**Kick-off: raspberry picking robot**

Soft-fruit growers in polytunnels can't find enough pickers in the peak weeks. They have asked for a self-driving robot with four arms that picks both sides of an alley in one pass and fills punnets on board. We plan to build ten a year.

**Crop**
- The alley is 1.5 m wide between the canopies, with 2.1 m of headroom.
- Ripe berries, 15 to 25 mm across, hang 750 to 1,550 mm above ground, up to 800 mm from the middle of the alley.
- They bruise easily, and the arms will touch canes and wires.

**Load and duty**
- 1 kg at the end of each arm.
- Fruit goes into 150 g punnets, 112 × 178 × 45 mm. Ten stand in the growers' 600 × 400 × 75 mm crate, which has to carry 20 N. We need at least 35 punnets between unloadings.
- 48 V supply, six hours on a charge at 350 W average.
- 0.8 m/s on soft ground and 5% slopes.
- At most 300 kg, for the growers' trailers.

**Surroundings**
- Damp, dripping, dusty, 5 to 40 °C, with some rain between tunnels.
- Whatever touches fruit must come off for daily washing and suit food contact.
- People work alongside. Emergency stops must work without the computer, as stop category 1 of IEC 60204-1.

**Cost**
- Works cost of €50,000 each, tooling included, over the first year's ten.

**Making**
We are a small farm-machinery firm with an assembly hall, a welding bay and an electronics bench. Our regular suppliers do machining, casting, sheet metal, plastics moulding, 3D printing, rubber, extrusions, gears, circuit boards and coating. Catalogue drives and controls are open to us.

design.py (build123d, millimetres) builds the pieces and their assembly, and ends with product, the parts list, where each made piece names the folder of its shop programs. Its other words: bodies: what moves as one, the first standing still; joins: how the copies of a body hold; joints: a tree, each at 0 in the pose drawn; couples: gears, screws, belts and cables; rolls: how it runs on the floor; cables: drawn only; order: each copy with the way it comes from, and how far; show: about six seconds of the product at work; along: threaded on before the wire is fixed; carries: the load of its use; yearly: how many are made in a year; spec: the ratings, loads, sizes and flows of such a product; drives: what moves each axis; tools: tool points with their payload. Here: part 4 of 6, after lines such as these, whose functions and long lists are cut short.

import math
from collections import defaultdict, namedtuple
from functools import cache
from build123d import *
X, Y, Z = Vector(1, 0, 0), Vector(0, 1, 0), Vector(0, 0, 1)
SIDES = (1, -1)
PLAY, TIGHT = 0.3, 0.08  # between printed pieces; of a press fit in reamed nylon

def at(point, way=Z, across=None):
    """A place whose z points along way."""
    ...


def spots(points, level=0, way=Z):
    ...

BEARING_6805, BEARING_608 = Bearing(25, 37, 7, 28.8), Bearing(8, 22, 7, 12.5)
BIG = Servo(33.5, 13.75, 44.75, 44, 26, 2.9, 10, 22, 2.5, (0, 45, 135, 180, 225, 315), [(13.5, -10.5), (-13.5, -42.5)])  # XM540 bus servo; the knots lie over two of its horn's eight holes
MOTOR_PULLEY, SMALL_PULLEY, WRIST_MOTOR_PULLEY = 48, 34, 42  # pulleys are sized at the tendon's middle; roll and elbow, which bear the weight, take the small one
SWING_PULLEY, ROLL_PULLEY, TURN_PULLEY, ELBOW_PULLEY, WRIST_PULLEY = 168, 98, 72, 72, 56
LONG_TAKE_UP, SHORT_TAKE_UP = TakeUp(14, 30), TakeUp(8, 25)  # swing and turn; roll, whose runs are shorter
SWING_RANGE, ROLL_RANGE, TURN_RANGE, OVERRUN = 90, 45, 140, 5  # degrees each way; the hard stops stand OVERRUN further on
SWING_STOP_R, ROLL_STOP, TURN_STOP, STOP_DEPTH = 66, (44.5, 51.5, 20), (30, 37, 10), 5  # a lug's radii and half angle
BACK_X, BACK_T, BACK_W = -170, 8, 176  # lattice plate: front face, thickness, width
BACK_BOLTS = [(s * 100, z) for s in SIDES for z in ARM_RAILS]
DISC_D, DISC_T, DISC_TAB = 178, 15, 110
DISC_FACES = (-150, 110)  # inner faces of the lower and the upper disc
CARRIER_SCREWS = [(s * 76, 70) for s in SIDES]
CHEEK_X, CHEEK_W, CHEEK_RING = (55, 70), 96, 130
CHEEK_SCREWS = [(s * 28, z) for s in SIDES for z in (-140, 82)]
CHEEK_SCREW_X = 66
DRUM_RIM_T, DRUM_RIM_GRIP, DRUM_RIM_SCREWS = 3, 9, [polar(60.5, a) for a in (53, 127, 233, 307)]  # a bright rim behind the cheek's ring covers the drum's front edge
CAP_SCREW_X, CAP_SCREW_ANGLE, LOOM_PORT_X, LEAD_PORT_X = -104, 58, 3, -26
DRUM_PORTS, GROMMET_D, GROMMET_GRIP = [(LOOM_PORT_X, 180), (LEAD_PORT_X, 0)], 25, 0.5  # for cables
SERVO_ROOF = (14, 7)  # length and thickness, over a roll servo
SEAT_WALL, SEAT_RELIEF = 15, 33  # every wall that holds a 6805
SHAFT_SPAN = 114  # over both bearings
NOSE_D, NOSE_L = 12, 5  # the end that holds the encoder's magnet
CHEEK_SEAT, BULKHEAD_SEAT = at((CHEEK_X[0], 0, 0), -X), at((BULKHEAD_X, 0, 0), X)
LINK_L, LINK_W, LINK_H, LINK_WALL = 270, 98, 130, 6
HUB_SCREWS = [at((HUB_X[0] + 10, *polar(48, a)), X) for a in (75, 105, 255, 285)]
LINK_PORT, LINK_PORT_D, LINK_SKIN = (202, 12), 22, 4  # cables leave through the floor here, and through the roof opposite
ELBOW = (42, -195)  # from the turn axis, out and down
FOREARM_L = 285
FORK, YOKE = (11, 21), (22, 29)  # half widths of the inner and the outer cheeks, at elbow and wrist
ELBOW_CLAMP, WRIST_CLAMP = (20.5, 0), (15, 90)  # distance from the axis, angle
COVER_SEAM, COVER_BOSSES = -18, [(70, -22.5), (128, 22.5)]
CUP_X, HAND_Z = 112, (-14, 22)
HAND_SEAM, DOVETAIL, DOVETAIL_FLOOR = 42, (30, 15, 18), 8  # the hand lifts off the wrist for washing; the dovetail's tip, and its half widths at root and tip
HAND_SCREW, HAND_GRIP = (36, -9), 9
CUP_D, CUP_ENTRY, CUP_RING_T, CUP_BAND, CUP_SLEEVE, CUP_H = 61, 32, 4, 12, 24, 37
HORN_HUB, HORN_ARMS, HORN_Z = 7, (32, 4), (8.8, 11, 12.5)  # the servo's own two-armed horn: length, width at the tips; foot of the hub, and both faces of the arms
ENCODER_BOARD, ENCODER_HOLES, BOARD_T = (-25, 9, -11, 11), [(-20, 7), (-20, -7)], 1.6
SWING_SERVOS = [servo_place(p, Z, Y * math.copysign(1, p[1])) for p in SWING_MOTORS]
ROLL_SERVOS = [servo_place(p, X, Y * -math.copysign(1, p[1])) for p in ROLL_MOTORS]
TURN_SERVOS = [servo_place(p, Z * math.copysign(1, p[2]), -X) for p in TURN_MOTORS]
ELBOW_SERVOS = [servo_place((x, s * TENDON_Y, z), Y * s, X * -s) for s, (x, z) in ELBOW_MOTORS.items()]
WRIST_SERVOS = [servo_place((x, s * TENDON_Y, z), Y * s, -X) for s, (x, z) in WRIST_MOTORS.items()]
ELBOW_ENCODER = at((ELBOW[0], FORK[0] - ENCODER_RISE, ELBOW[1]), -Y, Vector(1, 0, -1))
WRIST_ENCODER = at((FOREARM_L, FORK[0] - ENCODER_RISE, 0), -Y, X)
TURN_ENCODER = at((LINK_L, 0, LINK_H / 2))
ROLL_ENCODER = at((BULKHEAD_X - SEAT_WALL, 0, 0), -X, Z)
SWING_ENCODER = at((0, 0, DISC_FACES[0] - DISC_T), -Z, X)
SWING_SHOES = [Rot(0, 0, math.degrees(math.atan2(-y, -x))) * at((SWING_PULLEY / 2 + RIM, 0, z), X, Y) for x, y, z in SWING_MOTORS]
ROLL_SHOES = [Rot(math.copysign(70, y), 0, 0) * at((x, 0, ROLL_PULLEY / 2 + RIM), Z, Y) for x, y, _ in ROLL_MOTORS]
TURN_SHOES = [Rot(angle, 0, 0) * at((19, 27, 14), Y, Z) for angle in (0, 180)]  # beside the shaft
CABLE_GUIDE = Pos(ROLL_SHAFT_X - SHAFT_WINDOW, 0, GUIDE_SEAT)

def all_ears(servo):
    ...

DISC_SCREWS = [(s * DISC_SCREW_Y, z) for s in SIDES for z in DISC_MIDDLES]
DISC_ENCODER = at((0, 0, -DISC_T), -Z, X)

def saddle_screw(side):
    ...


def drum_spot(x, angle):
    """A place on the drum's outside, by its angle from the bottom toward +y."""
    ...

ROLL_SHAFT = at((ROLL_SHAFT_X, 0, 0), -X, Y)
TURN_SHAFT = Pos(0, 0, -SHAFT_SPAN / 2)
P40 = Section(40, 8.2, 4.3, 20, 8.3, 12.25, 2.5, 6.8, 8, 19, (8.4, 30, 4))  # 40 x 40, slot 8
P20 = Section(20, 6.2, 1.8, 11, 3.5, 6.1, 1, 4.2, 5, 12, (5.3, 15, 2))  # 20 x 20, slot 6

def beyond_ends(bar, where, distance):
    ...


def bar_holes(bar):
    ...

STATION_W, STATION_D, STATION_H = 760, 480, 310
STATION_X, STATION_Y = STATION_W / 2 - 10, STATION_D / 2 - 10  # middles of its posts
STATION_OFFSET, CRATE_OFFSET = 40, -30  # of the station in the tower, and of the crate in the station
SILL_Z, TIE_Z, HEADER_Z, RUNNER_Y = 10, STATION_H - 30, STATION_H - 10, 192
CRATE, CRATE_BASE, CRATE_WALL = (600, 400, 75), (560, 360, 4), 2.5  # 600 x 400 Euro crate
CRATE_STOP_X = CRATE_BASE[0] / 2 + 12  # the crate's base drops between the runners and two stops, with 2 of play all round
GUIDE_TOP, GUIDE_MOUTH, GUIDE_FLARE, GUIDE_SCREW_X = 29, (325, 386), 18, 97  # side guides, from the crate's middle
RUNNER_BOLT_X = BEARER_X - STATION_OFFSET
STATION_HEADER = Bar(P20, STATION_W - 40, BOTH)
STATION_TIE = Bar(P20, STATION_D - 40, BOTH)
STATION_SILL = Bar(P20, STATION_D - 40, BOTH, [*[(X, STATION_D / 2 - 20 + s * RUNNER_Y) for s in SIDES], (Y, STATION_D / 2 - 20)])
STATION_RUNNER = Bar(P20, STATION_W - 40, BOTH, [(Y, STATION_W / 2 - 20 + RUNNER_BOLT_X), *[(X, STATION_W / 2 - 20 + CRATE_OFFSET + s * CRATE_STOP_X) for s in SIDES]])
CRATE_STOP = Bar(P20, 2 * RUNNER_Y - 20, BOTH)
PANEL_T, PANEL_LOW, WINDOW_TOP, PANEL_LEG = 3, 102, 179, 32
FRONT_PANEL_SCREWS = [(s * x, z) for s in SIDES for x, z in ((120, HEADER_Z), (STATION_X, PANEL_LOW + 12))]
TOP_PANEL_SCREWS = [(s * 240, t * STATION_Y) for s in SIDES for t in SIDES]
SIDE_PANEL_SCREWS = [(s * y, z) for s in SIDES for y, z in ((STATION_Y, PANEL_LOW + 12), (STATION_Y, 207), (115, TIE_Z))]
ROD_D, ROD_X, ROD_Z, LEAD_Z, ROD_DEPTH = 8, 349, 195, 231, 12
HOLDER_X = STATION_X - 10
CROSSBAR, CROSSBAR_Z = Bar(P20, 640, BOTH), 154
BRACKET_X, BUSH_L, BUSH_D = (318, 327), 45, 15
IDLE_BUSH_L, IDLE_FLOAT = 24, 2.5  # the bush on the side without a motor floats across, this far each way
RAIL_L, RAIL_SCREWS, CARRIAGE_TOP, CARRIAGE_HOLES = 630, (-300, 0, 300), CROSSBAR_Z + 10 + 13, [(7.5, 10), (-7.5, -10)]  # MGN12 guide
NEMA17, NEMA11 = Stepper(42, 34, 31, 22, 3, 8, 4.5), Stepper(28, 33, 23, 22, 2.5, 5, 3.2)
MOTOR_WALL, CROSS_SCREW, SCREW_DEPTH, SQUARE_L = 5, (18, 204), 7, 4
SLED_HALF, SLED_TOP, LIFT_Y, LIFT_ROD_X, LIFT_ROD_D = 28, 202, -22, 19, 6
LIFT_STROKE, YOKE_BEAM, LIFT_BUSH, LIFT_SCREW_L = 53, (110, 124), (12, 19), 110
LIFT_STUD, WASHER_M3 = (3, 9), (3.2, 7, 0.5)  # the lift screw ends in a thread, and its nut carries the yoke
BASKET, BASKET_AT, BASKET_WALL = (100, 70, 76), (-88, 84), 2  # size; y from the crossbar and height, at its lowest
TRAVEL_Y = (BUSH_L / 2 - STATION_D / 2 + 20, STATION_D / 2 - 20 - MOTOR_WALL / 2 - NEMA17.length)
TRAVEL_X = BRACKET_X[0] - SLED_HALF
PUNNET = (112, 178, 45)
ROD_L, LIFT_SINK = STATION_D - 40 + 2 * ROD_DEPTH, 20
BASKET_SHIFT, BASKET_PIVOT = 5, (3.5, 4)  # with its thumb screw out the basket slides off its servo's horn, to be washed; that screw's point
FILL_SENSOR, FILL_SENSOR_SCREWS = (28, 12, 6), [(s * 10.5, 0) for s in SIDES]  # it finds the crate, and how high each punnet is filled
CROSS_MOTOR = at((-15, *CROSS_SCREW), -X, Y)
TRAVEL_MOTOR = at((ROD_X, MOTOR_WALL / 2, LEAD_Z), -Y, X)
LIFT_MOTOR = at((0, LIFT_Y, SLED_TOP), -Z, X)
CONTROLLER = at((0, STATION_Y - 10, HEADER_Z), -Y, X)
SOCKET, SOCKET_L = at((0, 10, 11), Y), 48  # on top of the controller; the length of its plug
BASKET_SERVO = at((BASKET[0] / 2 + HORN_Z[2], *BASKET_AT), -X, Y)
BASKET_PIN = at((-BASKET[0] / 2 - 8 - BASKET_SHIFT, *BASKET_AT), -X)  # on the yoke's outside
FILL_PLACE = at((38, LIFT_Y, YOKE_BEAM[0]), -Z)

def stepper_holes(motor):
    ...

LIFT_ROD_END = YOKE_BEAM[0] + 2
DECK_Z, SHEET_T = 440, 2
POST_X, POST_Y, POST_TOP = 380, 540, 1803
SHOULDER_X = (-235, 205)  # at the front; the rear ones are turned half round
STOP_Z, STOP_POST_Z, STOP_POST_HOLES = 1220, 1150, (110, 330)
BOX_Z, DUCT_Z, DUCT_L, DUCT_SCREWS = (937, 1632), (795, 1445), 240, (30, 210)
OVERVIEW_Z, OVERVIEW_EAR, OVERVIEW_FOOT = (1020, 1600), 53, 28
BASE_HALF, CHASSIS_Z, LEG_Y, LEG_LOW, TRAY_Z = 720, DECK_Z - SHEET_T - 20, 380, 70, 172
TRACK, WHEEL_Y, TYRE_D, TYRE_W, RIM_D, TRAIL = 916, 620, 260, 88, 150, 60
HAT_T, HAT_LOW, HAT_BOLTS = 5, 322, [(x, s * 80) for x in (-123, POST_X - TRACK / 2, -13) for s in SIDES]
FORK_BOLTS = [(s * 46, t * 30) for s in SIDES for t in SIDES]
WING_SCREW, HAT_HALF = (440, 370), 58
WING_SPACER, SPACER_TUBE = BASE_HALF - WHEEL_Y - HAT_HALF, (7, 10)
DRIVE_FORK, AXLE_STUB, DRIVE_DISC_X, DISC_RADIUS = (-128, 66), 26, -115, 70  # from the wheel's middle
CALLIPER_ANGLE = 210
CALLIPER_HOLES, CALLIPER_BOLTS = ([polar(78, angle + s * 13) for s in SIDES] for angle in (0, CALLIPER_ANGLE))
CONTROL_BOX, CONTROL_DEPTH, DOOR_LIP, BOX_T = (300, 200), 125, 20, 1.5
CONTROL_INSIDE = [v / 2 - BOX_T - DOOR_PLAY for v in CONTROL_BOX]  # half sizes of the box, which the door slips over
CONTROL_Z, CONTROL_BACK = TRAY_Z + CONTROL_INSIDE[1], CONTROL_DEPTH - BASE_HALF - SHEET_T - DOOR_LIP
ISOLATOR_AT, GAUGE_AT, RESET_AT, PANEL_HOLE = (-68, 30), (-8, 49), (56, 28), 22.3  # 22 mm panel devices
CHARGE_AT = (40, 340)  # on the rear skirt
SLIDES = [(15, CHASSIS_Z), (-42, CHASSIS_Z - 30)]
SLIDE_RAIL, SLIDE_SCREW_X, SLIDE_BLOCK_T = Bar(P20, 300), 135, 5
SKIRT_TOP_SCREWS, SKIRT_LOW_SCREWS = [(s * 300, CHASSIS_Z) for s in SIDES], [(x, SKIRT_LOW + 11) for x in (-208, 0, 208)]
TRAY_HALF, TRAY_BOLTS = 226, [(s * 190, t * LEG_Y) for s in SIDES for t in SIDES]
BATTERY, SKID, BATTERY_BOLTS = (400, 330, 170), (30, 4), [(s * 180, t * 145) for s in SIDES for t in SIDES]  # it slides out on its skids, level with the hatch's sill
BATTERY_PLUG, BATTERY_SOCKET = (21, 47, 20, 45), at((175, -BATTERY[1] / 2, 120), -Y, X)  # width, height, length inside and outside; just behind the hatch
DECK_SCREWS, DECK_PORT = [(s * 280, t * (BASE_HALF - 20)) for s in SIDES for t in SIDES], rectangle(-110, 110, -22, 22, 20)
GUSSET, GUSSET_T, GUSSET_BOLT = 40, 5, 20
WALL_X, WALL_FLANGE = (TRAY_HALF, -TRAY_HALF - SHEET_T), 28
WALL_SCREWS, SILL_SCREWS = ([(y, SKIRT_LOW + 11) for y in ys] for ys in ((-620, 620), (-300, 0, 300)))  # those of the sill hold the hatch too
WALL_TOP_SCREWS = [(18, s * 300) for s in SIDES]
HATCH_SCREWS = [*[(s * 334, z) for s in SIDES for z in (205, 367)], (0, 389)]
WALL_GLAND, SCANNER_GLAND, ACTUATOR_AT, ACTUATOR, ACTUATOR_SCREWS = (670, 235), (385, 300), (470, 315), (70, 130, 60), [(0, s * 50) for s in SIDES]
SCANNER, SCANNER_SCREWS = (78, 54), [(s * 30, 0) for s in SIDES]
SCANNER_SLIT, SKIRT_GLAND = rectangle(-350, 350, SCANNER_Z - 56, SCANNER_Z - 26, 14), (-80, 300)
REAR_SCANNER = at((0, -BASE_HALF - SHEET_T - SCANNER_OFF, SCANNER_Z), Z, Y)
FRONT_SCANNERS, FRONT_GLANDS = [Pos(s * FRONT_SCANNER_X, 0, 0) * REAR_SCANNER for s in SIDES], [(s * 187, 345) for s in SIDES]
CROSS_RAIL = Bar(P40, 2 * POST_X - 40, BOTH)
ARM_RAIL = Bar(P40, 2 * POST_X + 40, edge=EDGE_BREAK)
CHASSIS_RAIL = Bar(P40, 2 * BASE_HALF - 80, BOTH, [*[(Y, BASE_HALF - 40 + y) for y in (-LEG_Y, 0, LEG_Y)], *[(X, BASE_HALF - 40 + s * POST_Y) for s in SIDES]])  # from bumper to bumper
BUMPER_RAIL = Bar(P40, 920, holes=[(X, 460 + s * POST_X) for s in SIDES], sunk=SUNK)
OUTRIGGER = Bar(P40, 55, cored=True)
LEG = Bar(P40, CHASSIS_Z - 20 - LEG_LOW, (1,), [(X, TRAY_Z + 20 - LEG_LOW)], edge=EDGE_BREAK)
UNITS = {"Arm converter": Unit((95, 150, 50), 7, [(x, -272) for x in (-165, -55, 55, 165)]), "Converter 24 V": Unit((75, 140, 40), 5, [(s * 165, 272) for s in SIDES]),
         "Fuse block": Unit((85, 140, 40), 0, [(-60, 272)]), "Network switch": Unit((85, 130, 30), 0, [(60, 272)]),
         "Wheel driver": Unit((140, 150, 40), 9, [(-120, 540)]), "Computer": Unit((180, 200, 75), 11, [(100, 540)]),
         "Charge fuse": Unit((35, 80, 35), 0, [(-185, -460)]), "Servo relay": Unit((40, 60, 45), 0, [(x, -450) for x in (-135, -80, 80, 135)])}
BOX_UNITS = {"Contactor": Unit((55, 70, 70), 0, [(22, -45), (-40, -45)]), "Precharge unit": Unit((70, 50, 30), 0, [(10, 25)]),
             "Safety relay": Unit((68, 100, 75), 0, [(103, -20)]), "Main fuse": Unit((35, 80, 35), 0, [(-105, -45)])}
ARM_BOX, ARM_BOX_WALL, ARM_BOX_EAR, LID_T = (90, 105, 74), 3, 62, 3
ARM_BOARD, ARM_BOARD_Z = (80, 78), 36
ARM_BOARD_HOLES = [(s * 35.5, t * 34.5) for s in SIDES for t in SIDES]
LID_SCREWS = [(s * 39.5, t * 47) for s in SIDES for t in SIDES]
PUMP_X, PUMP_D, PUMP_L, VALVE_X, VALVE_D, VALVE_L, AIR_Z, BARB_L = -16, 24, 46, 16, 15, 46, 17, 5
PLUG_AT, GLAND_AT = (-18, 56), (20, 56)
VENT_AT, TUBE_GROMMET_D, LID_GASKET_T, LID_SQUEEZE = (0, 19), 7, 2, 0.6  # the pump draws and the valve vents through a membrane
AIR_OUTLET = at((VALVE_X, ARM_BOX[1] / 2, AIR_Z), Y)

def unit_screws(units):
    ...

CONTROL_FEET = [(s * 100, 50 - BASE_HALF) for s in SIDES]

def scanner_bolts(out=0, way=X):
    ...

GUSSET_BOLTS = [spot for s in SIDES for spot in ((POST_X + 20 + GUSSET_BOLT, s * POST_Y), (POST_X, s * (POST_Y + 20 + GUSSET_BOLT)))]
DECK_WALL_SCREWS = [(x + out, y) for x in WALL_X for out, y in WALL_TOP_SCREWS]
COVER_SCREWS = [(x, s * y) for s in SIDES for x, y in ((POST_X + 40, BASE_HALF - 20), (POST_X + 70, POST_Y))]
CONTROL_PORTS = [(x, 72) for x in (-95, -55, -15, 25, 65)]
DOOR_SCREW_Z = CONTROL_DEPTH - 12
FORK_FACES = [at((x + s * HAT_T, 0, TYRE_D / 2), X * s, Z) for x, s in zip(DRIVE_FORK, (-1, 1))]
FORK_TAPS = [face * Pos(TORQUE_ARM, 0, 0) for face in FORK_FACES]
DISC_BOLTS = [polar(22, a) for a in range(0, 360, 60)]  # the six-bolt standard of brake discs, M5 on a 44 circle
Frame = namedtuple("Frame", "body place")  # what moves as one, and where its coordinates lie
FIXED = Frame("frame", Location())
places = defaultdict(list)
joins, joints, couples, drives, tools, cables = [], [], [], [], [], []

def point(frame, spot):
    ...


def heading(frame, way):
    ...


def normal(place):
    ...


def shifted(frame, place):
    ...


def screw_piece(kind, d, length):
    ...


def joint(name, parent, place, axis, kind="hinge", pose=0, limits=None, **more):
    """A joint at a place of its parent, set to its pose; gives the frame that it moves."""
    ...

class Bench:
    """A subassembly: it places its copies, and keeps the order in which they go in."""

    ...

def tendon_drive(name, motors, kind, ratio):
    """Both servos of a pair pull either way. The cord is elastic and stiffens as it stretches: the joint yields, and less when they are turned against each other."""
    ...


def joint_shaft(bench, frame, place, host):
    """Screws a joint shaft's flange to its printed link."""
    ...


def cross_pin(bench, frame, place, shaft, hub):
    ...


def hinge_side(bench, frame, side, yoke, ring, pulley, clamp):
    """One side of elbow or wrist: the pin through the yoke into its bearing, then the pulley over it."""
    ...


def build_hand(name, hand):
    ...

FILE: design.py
def build_arm(name, mount, pose):
    shoulder = joint(f"{name} swing", mount, Location(), Z, pose=pose[0], limits=(-SWING_RANGE, SWING_RANGE))
    link = joint(f"{name} roll", shoulder, Location(), X, pose=pose[1], limits=(-ROLL_RANGE, ROLL_RANGE))
    turn = joint(f"{name} turn", link, Pos(LINK_L, 0, 0), Z, pose=pose[2], limits=(-TURN_RANGE, TURN_RANGE))
    forearm = joint(f"{name} elbow", turn, Pos(ELBOW[0], 0, ELBOW[1]), -Y, pose=pose[3], limits=(-90, 45))
    hand = joint(f"{name} wrist", forearm, Pos(FOREARM_L, 0, 0), -Y, pose=pose[4], limits=(-60, 60))

    # forearm, with the hand
    fore = Bench(f"{name} forearm")
    beam = fore.put(forearm, "Forearm")
    rings = [fore.bearing(608, forearm, at((FOREARM_L, s * FORK[1], 0), Y * s), beam, hand) for s in SIDES]
    fore.encoder(forearm, WRIST_ENCODER, [-Y * 3, X * 60])
    motors = [fore.tendon_motor(f"{name} wrist motor {k}", forearm, place, "Wrist servo", "Wrist motor pulley") for k, place in zip("ab", WRIST_SERVOS)]
    pulleys = [fore.motor_pulley(motor) for motor in motors]
    yoke = fore.put(hand, "Wrist yoke", way=X, travel=70)
    fore.inserts(hand, 4, [Pos(*HAND_SCREW, DOVETAIL_FLOOR)], yoke)
    for s, side, ring, motor, pulley, place in zip(SIDES, ("Left", "Right"), rings, motors, pulleys, WRIST_SERVOS):
        wheel = hinge_side(fore, hand, s, yoke, ring, "Wrist pulley", WRIST_CLAMP)
        fore.tendon(forearm, f"{side} wrist tendon", motor, pulley, place, (FOREARM_L, 0, 0), hand.body, wheel)
    tendon_drive(hand.body, motors, "Wrist servo", WRIST_PULLEY / WRIST_MOTOR_PULLEY)
    gripper, palm = build_hand(name, hand)
    fore.add(gripper, hand, Z, 50)
    fore.screws(hand, "Cap", 4, 16, [Pos(*HAND_SCREW, DOVETAIL_FLOOR + HAND_GRIP)])
    fore.put(forearm, "Forearm cover", way=-Z)
    fore.screws(forearm, "Tapping", 2.9, 13, spots(COVER_BOSSES, COVER_SEAM - 4, -Z))

    # elbow block, with the forearm
    elbow = Bench(f"{name} elbow block")
    casing = elbow.put(turn, "Elbow block")
    turn_shaft = joint_shaft(elbow, turn, TURN_SHAFT, casing)
    rings = [elbow.bearing(608, turn, at((ELBOW[0], s * FORK[1], ELBOW[1]), Y * s), casing, forearm) for s in SIDES]
    elbow.encoder(turn, ELBOW_ENCODER, [-Y * 3, -Z * 60])
    motors = [elbow.tendon_motor(f"{name} elbow motor {k}", turn, place, "Arm servo", "Small motor pulley") for k, place in zip("ab", ELBOW_SERVOS)]
    pulleys = [elbow.motor_pulley(motor) for motor in motors]
    elbow.add(fore, forearm, X, 130)
    for s, side, ring, motor, pulley, place in zip(SIDES, ("Left", "Right"), rings, motors, pulleys, ELBOW_SERVOS):
        wheel = hinge_side(elbow, forearm, s, beam, ring, "Elbow pulley", ELBOW_CLAMP)
        elbow.tendon(turn, f"{side} elbow tendon", motor, pulley, place, (ELBOW[0], 0, ELBOW[1]), forearm.body, wheel)
    tendon_drive(forearm.body, motors, "Arm servo", ELBOW_PULLEY / SMALL_PULLEY)

    # link
    arm = Bench(f"{name} arm")
    box = arm.put(link, "Link")
    arm.screws(link, "Tapping", 2.9, 13, HUB_SCREWS)
    roll_shaft = joint_shaft(arm, link, ROLL_SHAFT, box)
    turn_motors = [arm.tendon_motor(f"{name} turn motor {k}", link, place, "Arm servo", "Motor pulley") for k, place in zip("ab", TURN_SERVOS)]
    turn_pulleys = [arm.motor_pulley(motor) for motor in turn_motors]
    for s in SIDES:
        ring = arm.bearing(6805, link, at((LINK_L, 0, s * (LINK_H / 2 - SEAT_WALL)), -Z * s), box, turn, [-Z * s * 12, X * 80], "glue")
        joins.append([ring, turn_shaft, "glue"])  # retaining compound; collar and pinned drum hold the lower ring between them
        port = at((LINK_PORT[0], -s * LINK_PORT[1], s * LINK_H / 2), Z * s)
        arm.put(link, "Link grommet", port, join=(box, "press"), in_place="opened")

    # shoulder
    front = Bench(f"{name} cheek")
    cheek = front.put(shoulder, "Shoulder cheek")
    joins.append([front.bearing(6805, shoulder, CHEEK_SEAT, cheek, link), roll_shaft, "glue"])  # retaining compound; collar and pinned pulley hold this ring between them
    front.put(shoulder, "Drum rim", at((CHEEK_X[0] - DRUM_RIM_T, 0, 0), X, Y), -X, 20)
    front.screws(shoulder, "Cap", 2.5, 12, [at((CHEEK_X[0] + DRUM_RIM_GRIP, y, z), X) for y, z in DRUM_RIM_SCREWS])
    arm.add(front, shoulder, -X, 150)
    roll_pulley = arm.put(link, "Roll pulley", way=-X, travel=120)
    cross_pin(arm, link, ROLL_SHAFT, roll_shaft, roll_pulley)
    arm.put(link, "Cable guide", CABLE_GUIDE, travel=50, join=(roll_pulley, "glue"))
    arm.shoe_inserts(link, ROLL_SHOES, SHORT_TAKE_UP, roll_pulley)
    arm.shoes(link, ROLL_SHOES, SHORT_TAKE_UP)  # their runs lie in the grooves, and are drawn out through the drum's slots to the motors
    drum_cover = arm.put(shoulder, "Drum", way=-X, travel=120)
    back = Bench(f"{name} bulkhead")
    bulkhead = back.put(shoulder, "Drum bulkhead")
    joins.append([back.bearing(6805, shoulder, BULKHEAD_SEAT, bulkhead, link), roll_shaft, "glue"])  # retaining compound
    arm.add(back, shoulder, -X, 75)
    arm.magnet(link, ROLL_SHAFT * Pos(0, 0, SHAFT_SPAN + NOSE_L), roll_shaft)
    arm.encoder(shoulder, ROLL_ENCODER)
    low, high = Bench(f"{name} foot"), Bench(f"{name} head")
    foot, head = low.put(shoulder, "Shoulder foot"), high.put(shoulder, "Shoulder head")
    journals = [at((0, 0, DISC_FACES[0]), -Z), at((0, 0, DISC_FACES[1]))]
    trunnions = [low.put(shoulder, "Lower trunnion", journals[0], travel=20, join=(foot, "press")), high.put(shoulder, "Upper trunnion", journals[1], travel=20, join=(head, "press"))]
    high.shoe_inserts(shoulder, SWING_SHOES, LONG_TAKE_UP, head)
    low.magnet(shoulder, journals[0] * Pos(0, 0, BEARING_6805.width + NOSE_L), trunnions[0])
    motors = [low.tendon_motor(f"{name} roll motor {k}", shoulder, place, "Arm servo", "Small motor pulley", [-X * (SERVO_ROOF[0] + 6), Z * 60], all_ears(BIG)) for k, place in zip("ab", ROLL_SERVOS)]
    pulleys = [low.motor_pulley(motor) for motor in motors]
    arm.add(low, shoulder, [-X * 5, -Z * 60])
    arm.add(high, shoulder, [-X * 5, Z * 60])
    arm.screws(shoulder, "Tapping", 4.2, 25, [at((CHEEK_SCREW_X, y, z), X) for y, z in CHEEK_SCREWS])
    arm.screws(shoulder, "Tapping", 4.2, 19, [saddle_screw(s) for s in SIDES])
    for motor, pulley, place in zip(motors, pulleys, ROLL_SERVOS):
        arm.tendon(shoulder, "Roll tendon", motor, pulley, place, (0, 0, 0), link.body, roll_pulley)
    tendon_drive(link.body, motors, "Arm servo", ROLL_PULLEY / SMALL_PULLEY)
    for x, angle in DRUM_PORTS:
        arm.put(shoulder, "Drum grommet", drum_spot(x, angle), join=(drum_cover, "press"), in_place="opened")
    arm.put(shoulder, "Drum cap", way=-X, travel=20)
    arm.screws(shoulder, "Tapping", 2.9, 9.5, [drum_spot(CAP_SCREW_X, s * CAP_SCREW_ANGLE) for s in SIDES])

    # mount
    for journal, trunnion, word in zip(journals, trunnions, ("lower", "upper")):
        aside, face = Bench(f"{name} {word} disc"), journal * at((0, 0, 0), -Z, X)
        disc = aside.put(mount, "Shoulder disc", face)
        joins.append([aside.bearing(6805, mount, face, disc, shoulder), trunnion, "press"])
        if word == "lower":
            aside.screws(mount, "Cap", 6, 12, [face * Pos(-SWING_STOP_R, 0, 0)])
        else:  # these screws shut the holes that only the lower disc uses against the rain
            aside.screws(mount, "Button", 6, 12, [face * at((-SWING_STOP_R, 0, -DISC_T), -Z)])
            aside.screws(mount, "Cap", 2.5, 4, [face * DISC_ENCODER * p for p in spots(ENCODER_HOLES)])
        arm.add(aside, mount, normal(journal), 25)
    bush = arm.put(shoulder, "Cable bush", journals[1], travel=45, join=(trunnions[1], "glue"))
    arm.put(shoulder, "Loom seal", journals[1], join=(bush, "glue"), in_place="poured")
    arm.encoder(mount, SWING_ENCODER, screw=("Cap", 2.5, 8))
    plate = Bench(f"{name} back plate")
    plate.put(mount, "Back plate", at((BACK_X - BACK_T, 0, 0), X, Y))
    plate.put(mount, "Swing carrier", way=X)
    plate.screws(mount, "Tapping", 4.2, 19, [at((BACK_X - BACK_T, y, z), -X) for y, z in CARRIER_SCREWS])
    motors = [plate.tendon_motor(f"{name} swing motor {k}", mount, place, "Swing servo", "Motor pulley") for k, place in zip("ab", SWING_SERVOS)]
    pulleys = [plate.motor_pulley(motor) for motor in motors]
    arm.add(plate, mount, -X, 80)
    arm.screws(mount, "Countersunk", 6, 20, [at((BACK_X - BACK_T, y, z), -X) for y, z in DISC_SCREWS])
    arm.shoes(shoulder, SWING_SHOES, LONG_TAKE_UP)
    for motor, pulley, place in zip(motors, pulleys, SWING_SERVOS):
        arm.tendon(mount, "Swing tendon", motor, pulley, place, (0, 0, 0), shoulder.body, head)
    tendon_drive(shoulder.body, motors, "Swing servo", SWING_PULLEY / MOTOR_PULLEY)

    # the elbow block goes up through the link's bearings and drum
    aside = Bench(f"{name} turn drum")
    drum = aside.put(turn, "Turn drum")
    aside.shoe_inserts(turn, TURN_SHOES, LONG_TAKE_UP, drum)
    aside.shoes(turn, TURN_SHOES, LONG_TAKE_UP)
    arm.add(aside, link, X, 100)
    arm.add(elbow, turn, -Z, 150)
    cross_pin(arm, turn, TURN_SHAFT, turn_shaft, drum)
    arm.magnet(turn, TURN_SHAFT * Pos(0, 0, SHAFT_SPAN + NOSE_L), turn_shaft)
    arm.encoder(link, TURN_ENCODER)
    for motor, pulley, place in zip(turn_motors, turn_pulleys, TURN_SERVOS):
        arm.tendon(link, "Turn tendon", motor, pulley, place, (LINK_L, 0, 0), turn.body, drum)
    tendon_drive(turn.body, turn_motors, "Arm servo", TURN_PULLEY / MOTOR_PULLEY)
    tools.append({"on": palm, "at": point(hand, (CUP_X, 0, HAND_Z[1] + CUP_H)), "payload_kg": 1})
    return arm, (mount, shoulder, link, turn, forearm, hand)


# ---------------------------------------------------------------- a station
def stepper(bench, name, motor, piece, screw, fixed, place, moving, screw_place, travel, grip, speed):
    """A linear stepper: its rotor is the nut, and its lead screw stands still in the other body."""
    pair = bench.unit(fixed, -normal(place), travel, (fixed, piece, place), (moving, screw, screw_place))
    bench.screws(fixed, "Cap", motor.screw, 8, [place * p for p in spots(stepper_holes(motor), grip)])
    drives.append({"joint": name, "by": pair, "rated": 140 if motor is NEMA17 else 45, "peak": 200 if motor is NEMA17 else 70, "speed": speed})
    return pair

def build_station(name, frame, hand, pose):
    """hand: the side toward which it is set off in the tower. pose: where its basket stands, across and up."""
    up = {f"{name} lift": LIFT_STROKE - pose[1]}
    travel = joint(f"{name} travel", frame, Location(), Y, "slide", TRAVEL_Y[0], TRAVEL_Y, after=up)
    sled = joint(f"{name} traverse", travel, Location(), X, "slide", pose[0], (-TRAVEL_X, TRAVEL_X), after={**up, travel.body: 120})
    lift = joint(f"{name} lift", sled, Location(), Z, "slide", pose[1], (0, LIFT_STROKE))

    hanger = Bench(f"{name} basket")
    yoke = hanger.put(lift, "Basket yoke")
    hanger.inserts(lift, 5, [BASKET_PIN], yoke, 10)
    hanger.put(lift, "Fill sensor", FILL_PLACE, travel=10)
    hanger.screws(lift, "Tapping", 2.2, 6.5, [FILL_PLACE * p for p in spots(FILL_SENSOR_SCREWS, 2)])
    tip = Frame(f"{name} tip", lift.place)
    hanger.micro_servo(tip.body, lift, BASKET_SERVO, (0, 130), after=up)
    hanger.screws(tip, "Cap", 2, 6, [BASKET_SERVO * Pos(0, 0, HORN_Z[2])])
    hanger.put(tip, "Basket", Pos(0, *BASKET_AT), [X * (PLAY - BASKET_SHIFT), Z * 90])
    hanger.put(lift, "Basket pin", BASKET_PIN, travel=20)

    gantry = Bench(f"{name} gantry")
    beam = gantry.bar(travel, "Crossbar", CROSSBAR, (0, 0, CROSSBAR_Z), X, Z)
    guide, holes = Pos(0, 0, CROSSBAR_Z + 10), spots([(x, 0) for x in RAIL_SCREWS], CROSSBAR_Z + 10)
    gantry.slot_nuts(travel, P20, 3, holes)
    gantry.unit(travel, Z, 20, (travel, "Guide rail", guide), (sled, "Guide carriage", guide))
    gantry.slot_screws(travel, 3, 8, 3.5, holes, "Cap")
    carrier = gantry.put(sled, "Sled")
    gantry.screws(sled, "Cap", 3, 6, spots(CARRIAGE_HOLES, CARRIAGE_TOP + 2.5))
    gantry.several(sled, "Lift bush", [at((s * LIFT_ROD_X, LIFT_Y, CARRIAGE_TOP + LIFT_BUSH[1]), -Z) for s in SIDES], 25, (carrier, "glue"))
    cross = stepper(gantry, sled.body, NEMA17, "Traverse motor", "Traverse screw", sled, CROSS_MOTOR, travel, at((-BRACKET_X[0] - SCREW_DEPTH, *CROSS_SCREW), X), 700, MOTOR_WALL, 80)
    stepper(gantry, lift.body, NEMA11, "Lift motor", "Lift screw", sled, LIFT_MOTOR, lift, Pos(0, LIFT_Y, YOKE_BEAM[1] - SCREW_DEPTH), 130, SLED_TOP - CARRIAGE_TOP - LIFT_SINK, 40)
    gantry.several(lift, "Lift rod", spots([(s * LIFT_ROD_X, LIFT_Y) for s in SIDES], LIFT_ROD_END), 110, (yoke, "glue"))
    gantry.add(hanger, lift, -Z, 20)
    under = at((0, LIFT_Y, YOKE_BEAM[0]), -Z)
    gantry.put(lift, "Washer M3", under, travel=10)
    gantry.put(lift, "Nut M3", under * Pos(0, 0, WASHER_M3[2]), travel=10)
    for s in SIDES:
        aside = Bench(f"{name} end {s}")
        bracket = aside.put(travel, "End bracket" if s > 0 else "Idle bracket", at((0, 0, 0), Z, X * s))
        if s > 0:
            aside.put(travel, "Travel bush", at((ROD_X, -BUSH_L / 2, ROD_Z), Y), join=(bracket, "glue"))
            along = stepper(aside, travel.body, NEMA17, "Travel motor", "Travel screw", travel, TRAVEL_MOTOR, frame, at((ROD_X, -ROD_L / 2, LEAD_Z), Y), 500, MOTOR_WALL, 80)
        gantry.add(aside, travel, X * s, 20)
        joins.append([cross[1], bracket, "press"])
    gantry.screws(travel, "Button", 5, 16, beyond_ends(CROSSBAR, [beam], BRACKET_X[1] - CROSSBAR.length / 2))
    gantry.put(travel, "Idle bush", at((-ROD_X, -IDLE_BUSH_L / 2, ROD_Z), Y), -X, 25)
    holders = []
    for s in SIDES:
        guide_rod = gantry.put(frame, "Guide rod", at((s * ROD_X, -ROD_L / 2, ROD_Z), Y), travel=500)
        for t in SIDES:
            holders.append(at((s * HOLDER_X, t * STATION_Y, (ROD_Z + LEAD_Z) / 2), -X * s, -Z * s * t))
            holder = gantry.put(frame, "Rod holder", holders[-1], Y * t, 20, (guide_rod, "press"))
            joins.extend([[along[1], holder, "press"]] * (s > 0))
    gantry.several(frame, screw_piece("Cap", 4, 10), [place * Pos(0, 0, 5) for place in holders], 30)
    for place in holders:  # the nuts slide down the posts' slots with the gantry
        gantry.put(frame, "Slot 6 nut M4", place, -normal(place), 10)

    bench = Bench(f"{name} station")
    sills = [bench.bar(frame, "Station sill", STATION_SILL, (-STATION_X, 0, SILL_Z), Y, -X, X)]
    runners = [bench.bar(frame, "Station runner", STATION_RUNNER, (0, s * RUNNER_Y, SILL_Z), X * hand, X, Y) for s in SIDES]
    sills.append(bench.bar(frame, "Station sill", STATION_SILL, (STATION_X, 0, SILL_Z), Y, X, X))
    bench.end_screws(frame, STATION_RUNNER, runners)
    for s in SIDES:
        bench.bar(frame, "Crate stop", CRATE_STOP, (CRATE_OFFSET * hand + s * CRATE_STOP_X, 0, SILL_Z), Y, Z)
    for s in SIDES:
        face = at((CRATE_OFFSET * hand, s * (RUNNER_Y + 10), 0), Y * s, -X * s)
        holes = [face * Pos(t * GUIDE_SCREW_X, SILL_Z, 0) for t in SIDES]
        bench.slot_nuts(frame, P20, 4, holes)
        bench.put(frame, "Right crate guide" if s == hand else "Left crate guide", face)
        bench.slot_screws(frame, 4, 6, SHEET_T, holes)
        bench.screws(frame, "Button", 5, 30, [face * Pos(t * CRATE_STOP_X, SILL_Z, SHEET_T) for t in SIDES])
    for s in SIDES:
        for t in SIDES:
            bench.put(frame, "Station post", Pos(s * STATION_X, t * STATION_Y, 0), Y * t)
    bench.end_screws(frame, STATION_SILL, sills)
    bench.add(gantry, frame, Z, 280)
    bench.end_screws(frame, STATION_TIE, [bench.bar(frame, "Station tie", STATION_TIE, (s * STATION_X, 0, TIE_Z), Y, Z) for s in SIDES])
    bench.end_screws(frame, STATION_HEADER, [bench.bar(frame, "Station header", STATION_HEADER, (0, s * STATION_Y, HEADER_Z), X, Z) for s in SIDES])
    controller = Pos(pose[2], 0, 0) * CONTROLLER
    ears = [controller * Pos(s * 51, 0, 0) for s in SIDES]
    bench.slot_nuts(frame, P20, 4, ears)
    bench.put(frame, "Station controller", controller)
    bench.slot_screws(frame, 4, 8, 3, ears)
    for piece, way, reach, points in (("Front panel", -Y, STATION_D, FRONT_PANEL_SCREWS), ("Back panel", Y, STATION_D, FRONT_PANEL_SCREWS), ("Side panel", X, STATION_W, SIDE_PANEL_SCREWS), ("Side panel", -X, STATION_W, SIDE_PANEL_SCREWS)):
        face = at(way * reach / 2, way, Z.cross(way))
        holes = [face * Pos(u, v, 0) * Rot(0, 0, 90 * (v < TIE_Z)) for u, v in points]
        bench.slot_nuts(frame, P20, 4, holes)
        bench.put(frame, piece, face, travel=100)
        bench.slot_screws(frame, 4, 8, PANEL_T, holes)
    feet = [at((x * hand, y, 0), Z, Y) for x, y in ((-STATION_X, 0), (RUNNER_BOLT_X, RUNNER_Y), (RUNNER_BOLT_X, -RUNNER_Y))]
    return bench, feet, (frame, travel, sled, lift, shifted(frame, controller))


def close_station(bench, frame, controller):
    holes = spots(TOP_PANEL_SCREWS, STATION_H)
    bench.slot_nuts(frame, P20, 4, holes)
    bench.put(frame, "Top panel", Pos(0, 0, STATION_H))
    bench.slot_screws(frame, 4, 8, PANEL_T, holes)
    bench.put(controller, "Station plug", SOCKET, travel=20)


def load_crate(bench, name, frame, hand):
    aside, seat = Bench(f"{name} crate"), Pos(CRATE_OFFSET * hand, 0, SILL_Z + 10)
    crate = aside.put(frame, "Crate", seat)
    aside.several(frame, "Punnet", [seat * Pos(column * (PUNNET[0] + 4), s * (PUNNET[1] + 10) / 2, 3) for column in range(-2, 3) for s in SIDES], 80, (crate, "rests"))
    bench.add(aside, frame, [Z * (CRATE_BASE[2] + 2), X * hand * 800])
    return crate


# ---------------------------------------------------------------- base and tower
ARM_POSES = {"front lower": (-38, -5, -65, 22, -20), "front upper": (27, 0, 75, 10, -6), "rear lower": (0, 0, 0, 8, -8), "rear upper": (25, 0, 65, 2, -2)}  # swing, roll, turn, elbow, wrist
STATION_POSES = {"front lower": (-84, 0, -105), "front upper": (28, 32, -25), "rear lower": (100, 40, -5), "rear upper": (-60, 20, 105)}  # basket across and up, controller
ENDS = {"front": FIXED, "rear": shifted(FIXED, Rot(0, 0, 180))}
FLOORS = ("lower", "upper")
wheels, drive_wheels = [], []


def build_wheel(bench, name, side, end):
    seat = Pos(side * TRACK / 2, end * WHEEL_Y, 0)
    frame, axle = shifted(FIXED, seat * Rot(0, 0, 90 - 90 * side)), Pos(0, 0, TYRE_D / 2) * at((0, 0, 0), X)
    aside, nuts = Bench(f"{name} wheel"), spots(FORK_BOLTS, HAT_LOW - 5, -Z)
    if end < 0:
        frame = shifted(FIXED, seat)
        swivel = joint(f"{name} swivel", frame, Location(), Z)
        wheel = joint(f"{name} wheel", swivel, Pos(0, TRAIL, 0) * axle, Z)
        parts = aside.unit(frame, None, 0, (frame, "Castor plate"), (swivel, "Castor fork"), (wheel, "Castor wheel"), (wheel, "Castor tyre"))
        tyre = parts[3]
    else:
        hub = shifted(frame, axle)
        wheel = joint(f"{name} wheel", hub, Location(), Z * side)
        parts = aside.unit(hub, None, 0, (hub, "Hub motor stator"), (wheel, "Hub motor rotor"), (wheel, "Hub motor tyre"))
        tyre = parts[2]
        drives.append({"joint": wheel.body, "by": parts[:2], "rated": 30, "peak": 60, "speed": 440, "brake": True})
        aside.put(wheel, "Brake disc", way=-Z, travel=45)
        aside.screws(wheel, "Button", 5, 10, spots(DISC_BOLTS, DRIVE_DISC_X - 1, -Z))
        aside.put(frame, "Drive fork", travel=280)
        aside.several(frame, "Torque arm", FORK_FACES, AXLE_STUB)
        aside.screws(frame, "Cap", 6, 12, [tap * Pos(0, 0, HAT_T) for tap in FORK_TAPS])
        aside.several(frame, "Nut M12", [face * Pos(0, 0, HAT_T) for face in FORK_FACES], 20)
        calliper = Rot(0, 0, CALLIPER_ANGLE if side > 0 else 180 - CALLIPER_ANGLE)
        aside.put(hub, "Brake calliper", calliper, Plane(calliper).x_dir, 30)
        drive_wheels.append((side, hub, shifted(hub, calliper)))
        aside.screws(hub, "Cap", 6, 12, [calliper * p for p in spots(CALLIPER_HOLES, DRIVE_FORK[0] - HAT_T, -Z)])
    wheels.append([wheel.body, tyre])
    bench.add(aside, frame, -Z, 30)
    for nut in nuts:
        bench.put(frame, "Nut M8", nut, X * math.copysign(1, nut.position.X) if end < 0 else Y * math.copysign(1, nut.position.Y), 30)
    bench.screws(frame, "Cap", 8, 20, spots(FORK_BOLTS, HAT_LOW + HAT_T))


def glands(bench, frame, piece, where, wall):
    bench.several(frame, piece, where, 15)
    bench.several(frame, "Ring nut M20", [place * at((0, 0, -wall), -Z) for place in where], 8)


def gusset(bench, frame, corner, up, out, *to_open):
    """A corner bracket between two profiles; to_open are the moves that lead away from a corner that is shut in."""
    place = at(corner, up, out)
    holes = [place * Pos(GUSSET_BOLT, 0, 0), place * at((0, 0, GUSSET_BOLT), X, Z)]
    bench.way_out = [heading(frame, move) for move in ((up + out) * 30, *to_open)] if to_open else []
    bench.slot_nuts(frame, P40, 6, holes)
    bench.put(frame, "Gusset", place, up + out, 20)
    bench.slot_screws(frame, 6, 16, GUSSET_T, holes)
    bench.way_out = []


def fix_units(bench, frame, units, thick):
    """Electrical units stand on z = 0 of a sheet, and are screwed from behind it."""
    for piece, unit in units.items():
        bench.several(frame, piece, spots(unit.spots), 90)
    bench.screws(frame, "Button", 4, 8, spots(unit_screws(units), -thick, -Z))


CONTROL = shifted(FIXED, at((0, CONTROL_BACK, CONTROL_Z), -Y, X))
TRAY = shifted(FIXED, Pos(0, 0, TRAY_Z))


def wall_face(side):
    """The outside of a wall of the bay; across it lie y times the side, and z."""
    return shifted(FIXED, at((side * (TRAY_HALF + SHEET_T), 0, 0), X * side, Y * side))


def on_wall(side, points, level=0, way=Z):
    return spots([(side * y, z) for y, z in points], level, way)


def fit_wall(bench, side, x):
    aside, face = Bench(f"bay wall {side}"), wall_face(side)
    wall = aside.put(FIXED, "Bay wall", at((x, 0, 0), X, Y))
    aside.several(face, "Clinch nut M5", on_wall(side, HATCH_SCREWS, -SHEET_T, -Z), 10, (wall, "press"))
    aside.several(FIXED, "Clinch nut M5", spots([(x + out, y) for out, y in WALL_TOP_SCREWS], DECK_Z - 2 * SHEET_T, -Z), 10, (wall, "press"))
    glands(aside, face, "Lead gland", on_wall(side, [WALL_GLAND, SCANNER_GLAND]), SHEET_T)
    seat, = on_wall(side, [ACTUATOR_AT])
    aside.put(face, "Brake actuator", seat)
    aside.screws(face, "Button", 4, 8, [seat * p for p in spots(ACTUATOR_SCREWS, -SHEET_T, -Z)])
    bench.add(aside, FIXED, Z, 250)
    bench.screws(face, "Button", 5, 8, on_wall(side, WALL_SCREWS))


def load_battery(bench):
    """It goes in as it is changed: level, through the hatch."""
    bench.unit(TRAY, X, 800, (TRAY, "Battery"), (TRAY, "Battery plug", BATTERY_SOCKET))
    bench.screws(TRAY, "Button", 8, 12, spots(BATTERY_BOLTS, -SHEET_T, -Z))
    for side in SIDES:
        face = wall_face(side)
        bench.put(face, "Bay hatch", travel=350)
        bench.screws(face, "Button", 5, 8, on_wall(side, HATCH_SCREWS, SHEET_T))
        bench.screws(face, "Button", 5, 10, on_wall(side, SILL_SCREWS, SHEET_T))


def hang_scanner(bench, frame):
    """A scanner on its bracket, screwed to a sheet that is already on the bench."""
    aside = Bench(f"scanner {len(places['Scanner']) + 1}")
    bracket = aside.put(frame, "Scanner bracket")
    aside.several(frame, "Clinch nut M5", scanner_bolts(-SHEET_T, -X), 10, (bracket, "press"))
    aside.put(frame, "Scanner", at((0, 0, 0), -Z, Y))
    aside.screws(frame, "Button", 4, 8, spots([(0, y) for y, _ in SCANNER_SCREWS], SHEET_T))
    bench.add(aside, frame, -X)
    bench.screws(frame, "Button", 5, 8, scanner_bolts(SHEET_T))


def build_tray():
    bench = Bench("tray")
    tray = bench.put(TRAY, "Tray", Rot(0, 180, 0))
    bench.several(FIXED, "Clinch nut M5", [at((x, s * (BASE_HALF - SHEET_T), z), -Y * s) for x, z in SKIRT_LOW_SCREWS for s in SIDES], 10, (tray, "press"))
    bench.several(FIXED, "Clinch nut M5", [at((s * (TRAY_HALF - SHEET_T), y, z), -X * s) for y, z in WALL_SCREWS + SILL_SCREWS for s in SIDES], 10, (tray, "press"))
    rails = []
    for t in SIDES:
        aside, bolts = Bench(f"tray rail {t}"), spots([(x, y) for x, y in TRAY_BOLTS if y * t > 0], TRAY_Z, -Z)
        rails.append(aside.bar(FIXED, "Cross rail", CROSS_RAIL, (0, t * LEG_Y, TRAY_Z + 20), X, Z))
        aside.slot_nuts(FIXED, P40, 6, bolts)
        bench.add(aside, FIXED, Z)
        bench.slot_screws(FIXED, 6, 12, SHEET_T, bolts)
    fix_units(bench, TRAY, UNITS, SHEET_T)
    aside, (w, h) = Bench("control box"), CONTROL_INSIDE
    box = aside.put(CONTROL, "Control box")
    aside.several(CONTROL, "Clinch nut M5", [at((x, BOX_T - h, CONTROL_BACK - y), Y) for x, y in CONTROL_FEET], 10, (box, "press"))
    aside.several(CONTROL, "Clinch nut M4", [at((s * (w - BOX_T), 0, DOOR_SCREW_Z), -X * s) for s in SIDES], 10, (box, "press"))
    fix_units(aside, shifted(CONTROL, Pos(0, 0, BOX_T)), BOX_UNITS, BOX_T)
    glands(aside, CONTROL, "Lead gland", spots(CONTROL_PORTS, 0, -Z), BOX_T)
    aside.several(CONTROL, "Sealing washer", [at((s * w, 0, DOOR_SCREW_Z), X * s) for s in SIDES], 10, (box, "glue"))
    bench.add(aside, FIXED, Z, 30)
    bench.screws(TRAY, "Button", 5, 8, spots(CONTROL_FEET, -SHEET_T, -Z))
    for side, x in zip(SIDES, WALL_X):
        fit_wall(bench, side, x)
    return bench, rails


def build_control_door():
    bench, face = Bench("control door"), shifted(CONTROL, Pos(0, 0, CONTROL_DEPTH))
    door = bench.put(face, "Control door", Rot(0, 180, 0))
    bench.put(face, "Door gasket", Rot(0, 180, 0) * Pos(0, 0, BOX_T), travel=25, join=(door, "glue"))
    switch = Pos(*ISOLATOR_AT)
    knob = joint("isolator", face, switch, Z, limits=(0, 90))
    joints[-1]["holds_by"] = bench.unit(face, Z, 25, (face, "Isolator plate", switch), (knob, "Isolator knob"))
    bench.put(face, "Isolator block", switch * Pos(0, 0, -BOX_T), -Z, 20)
    for piece, spot in (("Battery gauge", GAUGE_AT), ("Reset button", RESET_AT)):
        bench.put(face, piece, Pos(*spot), travel=45)
    bench.several(face, "Ring nut M22", spots((GAUGE_AT, RESET_AT), -BOX_T, -Z), 40)
    return bench


def build_base(bench):
    top = DECK_Z - SHEET_T
    bench.bar(FIXED, "Chassis rail", CHASSIS_RAIL, (-POST_X, 0, CHASSIS_Z), Y, -X, X)
    for t in SIDES:
        bench.bar(FIXED, "Cross rail", CROSS_RAIL, (0, t * POST_Y, CHASSIS_Z), X, X)
    bench.bar(FIXED, "Chassis rail", CHASSIS_RAIL, (POST_X, 0, CHASSIS_Z), Y, X, X)
    stubs = [at((s * (POST_X + 20), t * POST_Y, CHASSIS_Z), X * s) for s in SIDES for t in SIDES]
    bench.several(FIXED, "Outrigger", stubs)
    bench.screws(FIXED, "Cap", 8, 110, [stub * Pos(0, 0, OUTRIGGER.length) for stub in stubs])
    for frame in ENDS.values():
        bumper = bench.bar(frame, "Bumper rail", BUMPER_RAIL, (0, 20 - BASE_HALF, CHASSIS_Z), X, -Y, -Y)
        bench.screws(frame, "Cap", 8, 40, [bumper * hole * Pos(0, 0, -BUMPER_RAIL.sunk) for hole in bar_holes(BUMPER_RAIL)])
        for s in SIDES:
            gusset(bench, frame, (s * (POST_X - 20), 40 - BASE_HALF, CHASSIS_Z), Y, -X * s, Z * 60)
        bolts = [at((s * (TRACK / 2 + x), y - WHEEL_Y, CHASSIS_Z - 20), -Z, Y if y > 0 and TRACK / 2 + x == POST_X else X) for s in SIDES for x, y in HAT_BOLTS]
        bench.slot_nuts(frame, P40, 6, bolts)
        for s in SIDES:
            bench.put(frame, "Wheel mount", at((s * TRACK / 2, -WHEEL_Y, 0), Z, X * s), -Z)
        bench.slot_screws(frame, 6, 16, HAT_T, bolts)
    bench.end_screws(FIXED, LEG, [bench.bar(FIXED, "Leg", LEG, (s * POST_X, t * LEG_Y, LEG_LOW + LEG.length / 2), Z, -Z) for s in SIDES for t in SIDES])
    for end, word in ((-1, "front"), (1, "rear")):
        for side, hand in ((-1, "left"), (1, "right")):
            build_wheel(bench, f"{word} {hand}", side, end)
    tray, rails = build_tray()
    bench.add(tray, FIXED, -Z, DECK_Z)
    bench.end_screws(FIXED, CROSS_RAIL, rails)
    for s in SIDES:
        for t in SIDES:
            gusset(bench, FIXED, (s * (POST_X - 20), t * LEG_Y, TRAY_Z + 40), Z, -X * s, -Y * t * 80, X * s * 300)

    screws = spots(DECK_SCREWS, top)
    bench.slot_nuts(FIXED, P40, 6, screws)
    for frame in ENDS.values():
        bench.slot_nuts(frame, P40, 6, [at((x, y, top), Z, Y if x == POST_X else X) for x, y in (*GUSSET_BOLTS, *COVER_SCREWS)])
    bench.put(FIXED, "Deck", Pos(0, 0, top))
    bench.put(FIXED, "Deck grommet", Pos(0, 0, top), in_place="opened")
    bench.slot_screws(FIXED, 6, 12, SHEET_T, screws)
    bench.screws(FIXED, "Button", 5, 8, spots(DECK_WALL_SCREWS, DECK_Z))
    load_battery(bench)

    for word, frame in ENDS.items():
        face = shifted(frame, at((0, -BASE_HALF, 0), -Y, X))
        bench.slot_nuts(face, P40, 6, spots(SKIRT_TOP_SCREWS))
        if word == "front":
            bench.slot_nuts(face, P40, 4, spots(SLIDES[:1]))
            aside, holes = Bench("front skirt"), spots([(s * SLIDE_SCREW_X, SLIDES[1][1]) for s in SIDES])
            aside.bar(face, "Slide rail", SLIDE_RAIL, (0, SLIDES[1][1], -10), X, Z)
            aside.slot_nuts(face, P20, 4, [*holes, *spots(SLIDES[1:])])
            aside.put(face, "Front skirt")
            aside.slot_screws(face, 4, 6, SHEET_T, holes)
            glands(aside, face, "Lead gland", spots(FRONT_GLANDS, SHEET_T), SHEET_T)
            for place in FRONT_SCANNERS:
                hang_scanner(aside, shifted(frame, place))
            bench.add(aside, face, Z)
            bench.several(face, "Slide block", [Pos(*spot, SHEET_T) * Rot(0, 0, turn) for spot, turn in zip(SLIDES, (0, -15))])
            for spot, length in zip(SLIDES, (16, 12)):
                bench.screws(face, "Cap", 4, length, spots([spot], SHEET_T + SLIDE_BLOCK_T))
            bench.add(build_control_door(), face, Z, 100)
            bench.screws(CONTROL, "Button", 4, 8, [at((s * CONTROL_BOX[0] / 2, 0, DOOR_SCREW_Z), X * s) for s in SIDES])
        else:
            aside = Bench("rear skirt")
            aside.put(face, "Rear skirt")
            aside.put(face, "Charging socket", Pos(*CHARGE_AT, SHEET_T), travel=35)
            aside.several(face, "Ring nut M22", spots([CHARGE_AT], 0, -Z), 35)
            glands(aside, face, "Lead gland", spots([SKIRT_GLAND], SHEET_T), SHEET_T)
            hang_scanner(aside, shifted(frame, REAR_SCANNER))
            bench.add(aside, face, Z)
        bench.slot_screws(face, 6, 12, SHEET_T, spots(SKIRT_TOP_SCREWS))
        bench.screws(face, "Button", 5, 8, spots(SKIRT_LOW_SCREWS, SHEET_T))
        wing_screws = [(s * WING_SCREW[0], WING_SCREW[1]) for s in SIDES]
        bench.several(face, "Wing spacer", spots(wing_screws, -WING_SPACER))
        for place in (Location(), Pos(0, 0, SHEET_T) * Rot(0, 180, 0)):
            bench.put(face, "Wing end", place, Z)
        bench.screws(face, "Button", 6, 50, spots(wing_screws, SHEET_T))


def arm_rail(bench, name, frame, z, shoulder_x):
    """A rail across the posts, with slide-in nuts for the posts' and the shoulder's screws."""
    aside, y = Bench(name), -POST_Y - 40
    aside.bar(frame, "Arm rail", ARM_RAIL, (0, y, z), X, Z)
    for x, s in sorted([*[(t * POST_X, 1) for t in SIDES], *[(shoulder_x + t * BACK_BOLTS[0][0], -1) for t in SIDES]]):
        aside.put(frame, "Slide nut M8", at((x, y + s * 20, z), Y * s), X, POST_X + 40 - x)
    bench.add(aside, frame, -Y)
    bench.through_screws(frame, P40, [at((s * POST_X, 20 - POST_Y, z), Y) for s in SIDES], 55)


def arm_box_place(level):
    side = math.copysign(1, SHOULDER_X[level])
    return at((side * (POST_X - 20 - ARM_BOX[0] / 2), -POST_Y - 18, BOX_Z[level]), Y, -X * side)


def fit_arm_box(bench, name, frame):
    aside, w = Bench(f"{name} box"), ARM_BOX[0] / 2
    box = aside.put(frame, "Arm box")
    glands(aside, frame, "Box vent", [at((w, *VENT_AT), X)], ARM_BOX_WALL)
    aside.put(frame, "Tube grommet", AIR_OUTLET, join=(box, "press"), in_place="opened")
    for piece, x in (("Air pump", PUMP_X), ("Air valve", VALVE_X)):
        aside.put(frame, piece, Pos(x, 0, AIR_Z), travel=80, join=(box, "snap"))
    aside.put(frame, "Arm board", Pos(0, 0, ARM_BOARD_Z))
    aside.screws(frame, "Tapping", 2.9, 9.5, spots(ARM_BOARD_HOLES, ARM_BOARD_Z + BOARD_T))
    for piece, spot in (("Trunk plug", PLUG_AT), ("Lead gland", GLAND_AT)):
        glands(aside, frame, piece, [at((w, *spot), X)], ARM_BOX_WALL)
    cover = Bench(f"{name} lid")
    lid = cover.put(frame, "Arm box lid", Pos(0, 0, ARM_BOX[2]))
    cover.put(frame, "Lid gasket", Pos(0, 0, ARM_BOX[2] - LID_GASKET_T), -Z, 10, (lid, "glue"))
    aside.add(cover, frame, Z)
    aside.screws(frame, "Tapping", 2.9, 13, spots(LID_SCREWS, ARM_BOX[2] + LID_T))
    ears = [at((-w, s * ARM_BOX_EAR, 18), X) for s in SIDES]
    bench.way_out = [heading(frame, move) for move in (X * 30, Z * 200, -X * 300)]
    bench.slot_nuts(frame, P40, 5, ears)
    bench.add(aside, frame, X, 30)
    bench.slot_screws(frame, 5, 12, 3, ears)
    bench.way_out = []


def stop_place():
    return at((-POST_X, -POST_Y - 20, STOP_Z), -Y, Z)


def overview_place(level):
    side = math.copysign(1, SHOULDER_X[level])
    return at((side * POST_X, 20 - POST_Y, OVERVIEW_Z[level]), Y, Z * side)


def fit_in_slot(bench, frame, piece, place, xs, grip, length):
    holes = [place * Pos(x, 0, 0) for x in xs]
    bench.slot_nuts(frame, P40, 5, holes)
    bench.put(frame, piece, place, travel=20)
    bench.slot_screws(frame, 5, length, grip, holes)


arms, stations = {}, {}
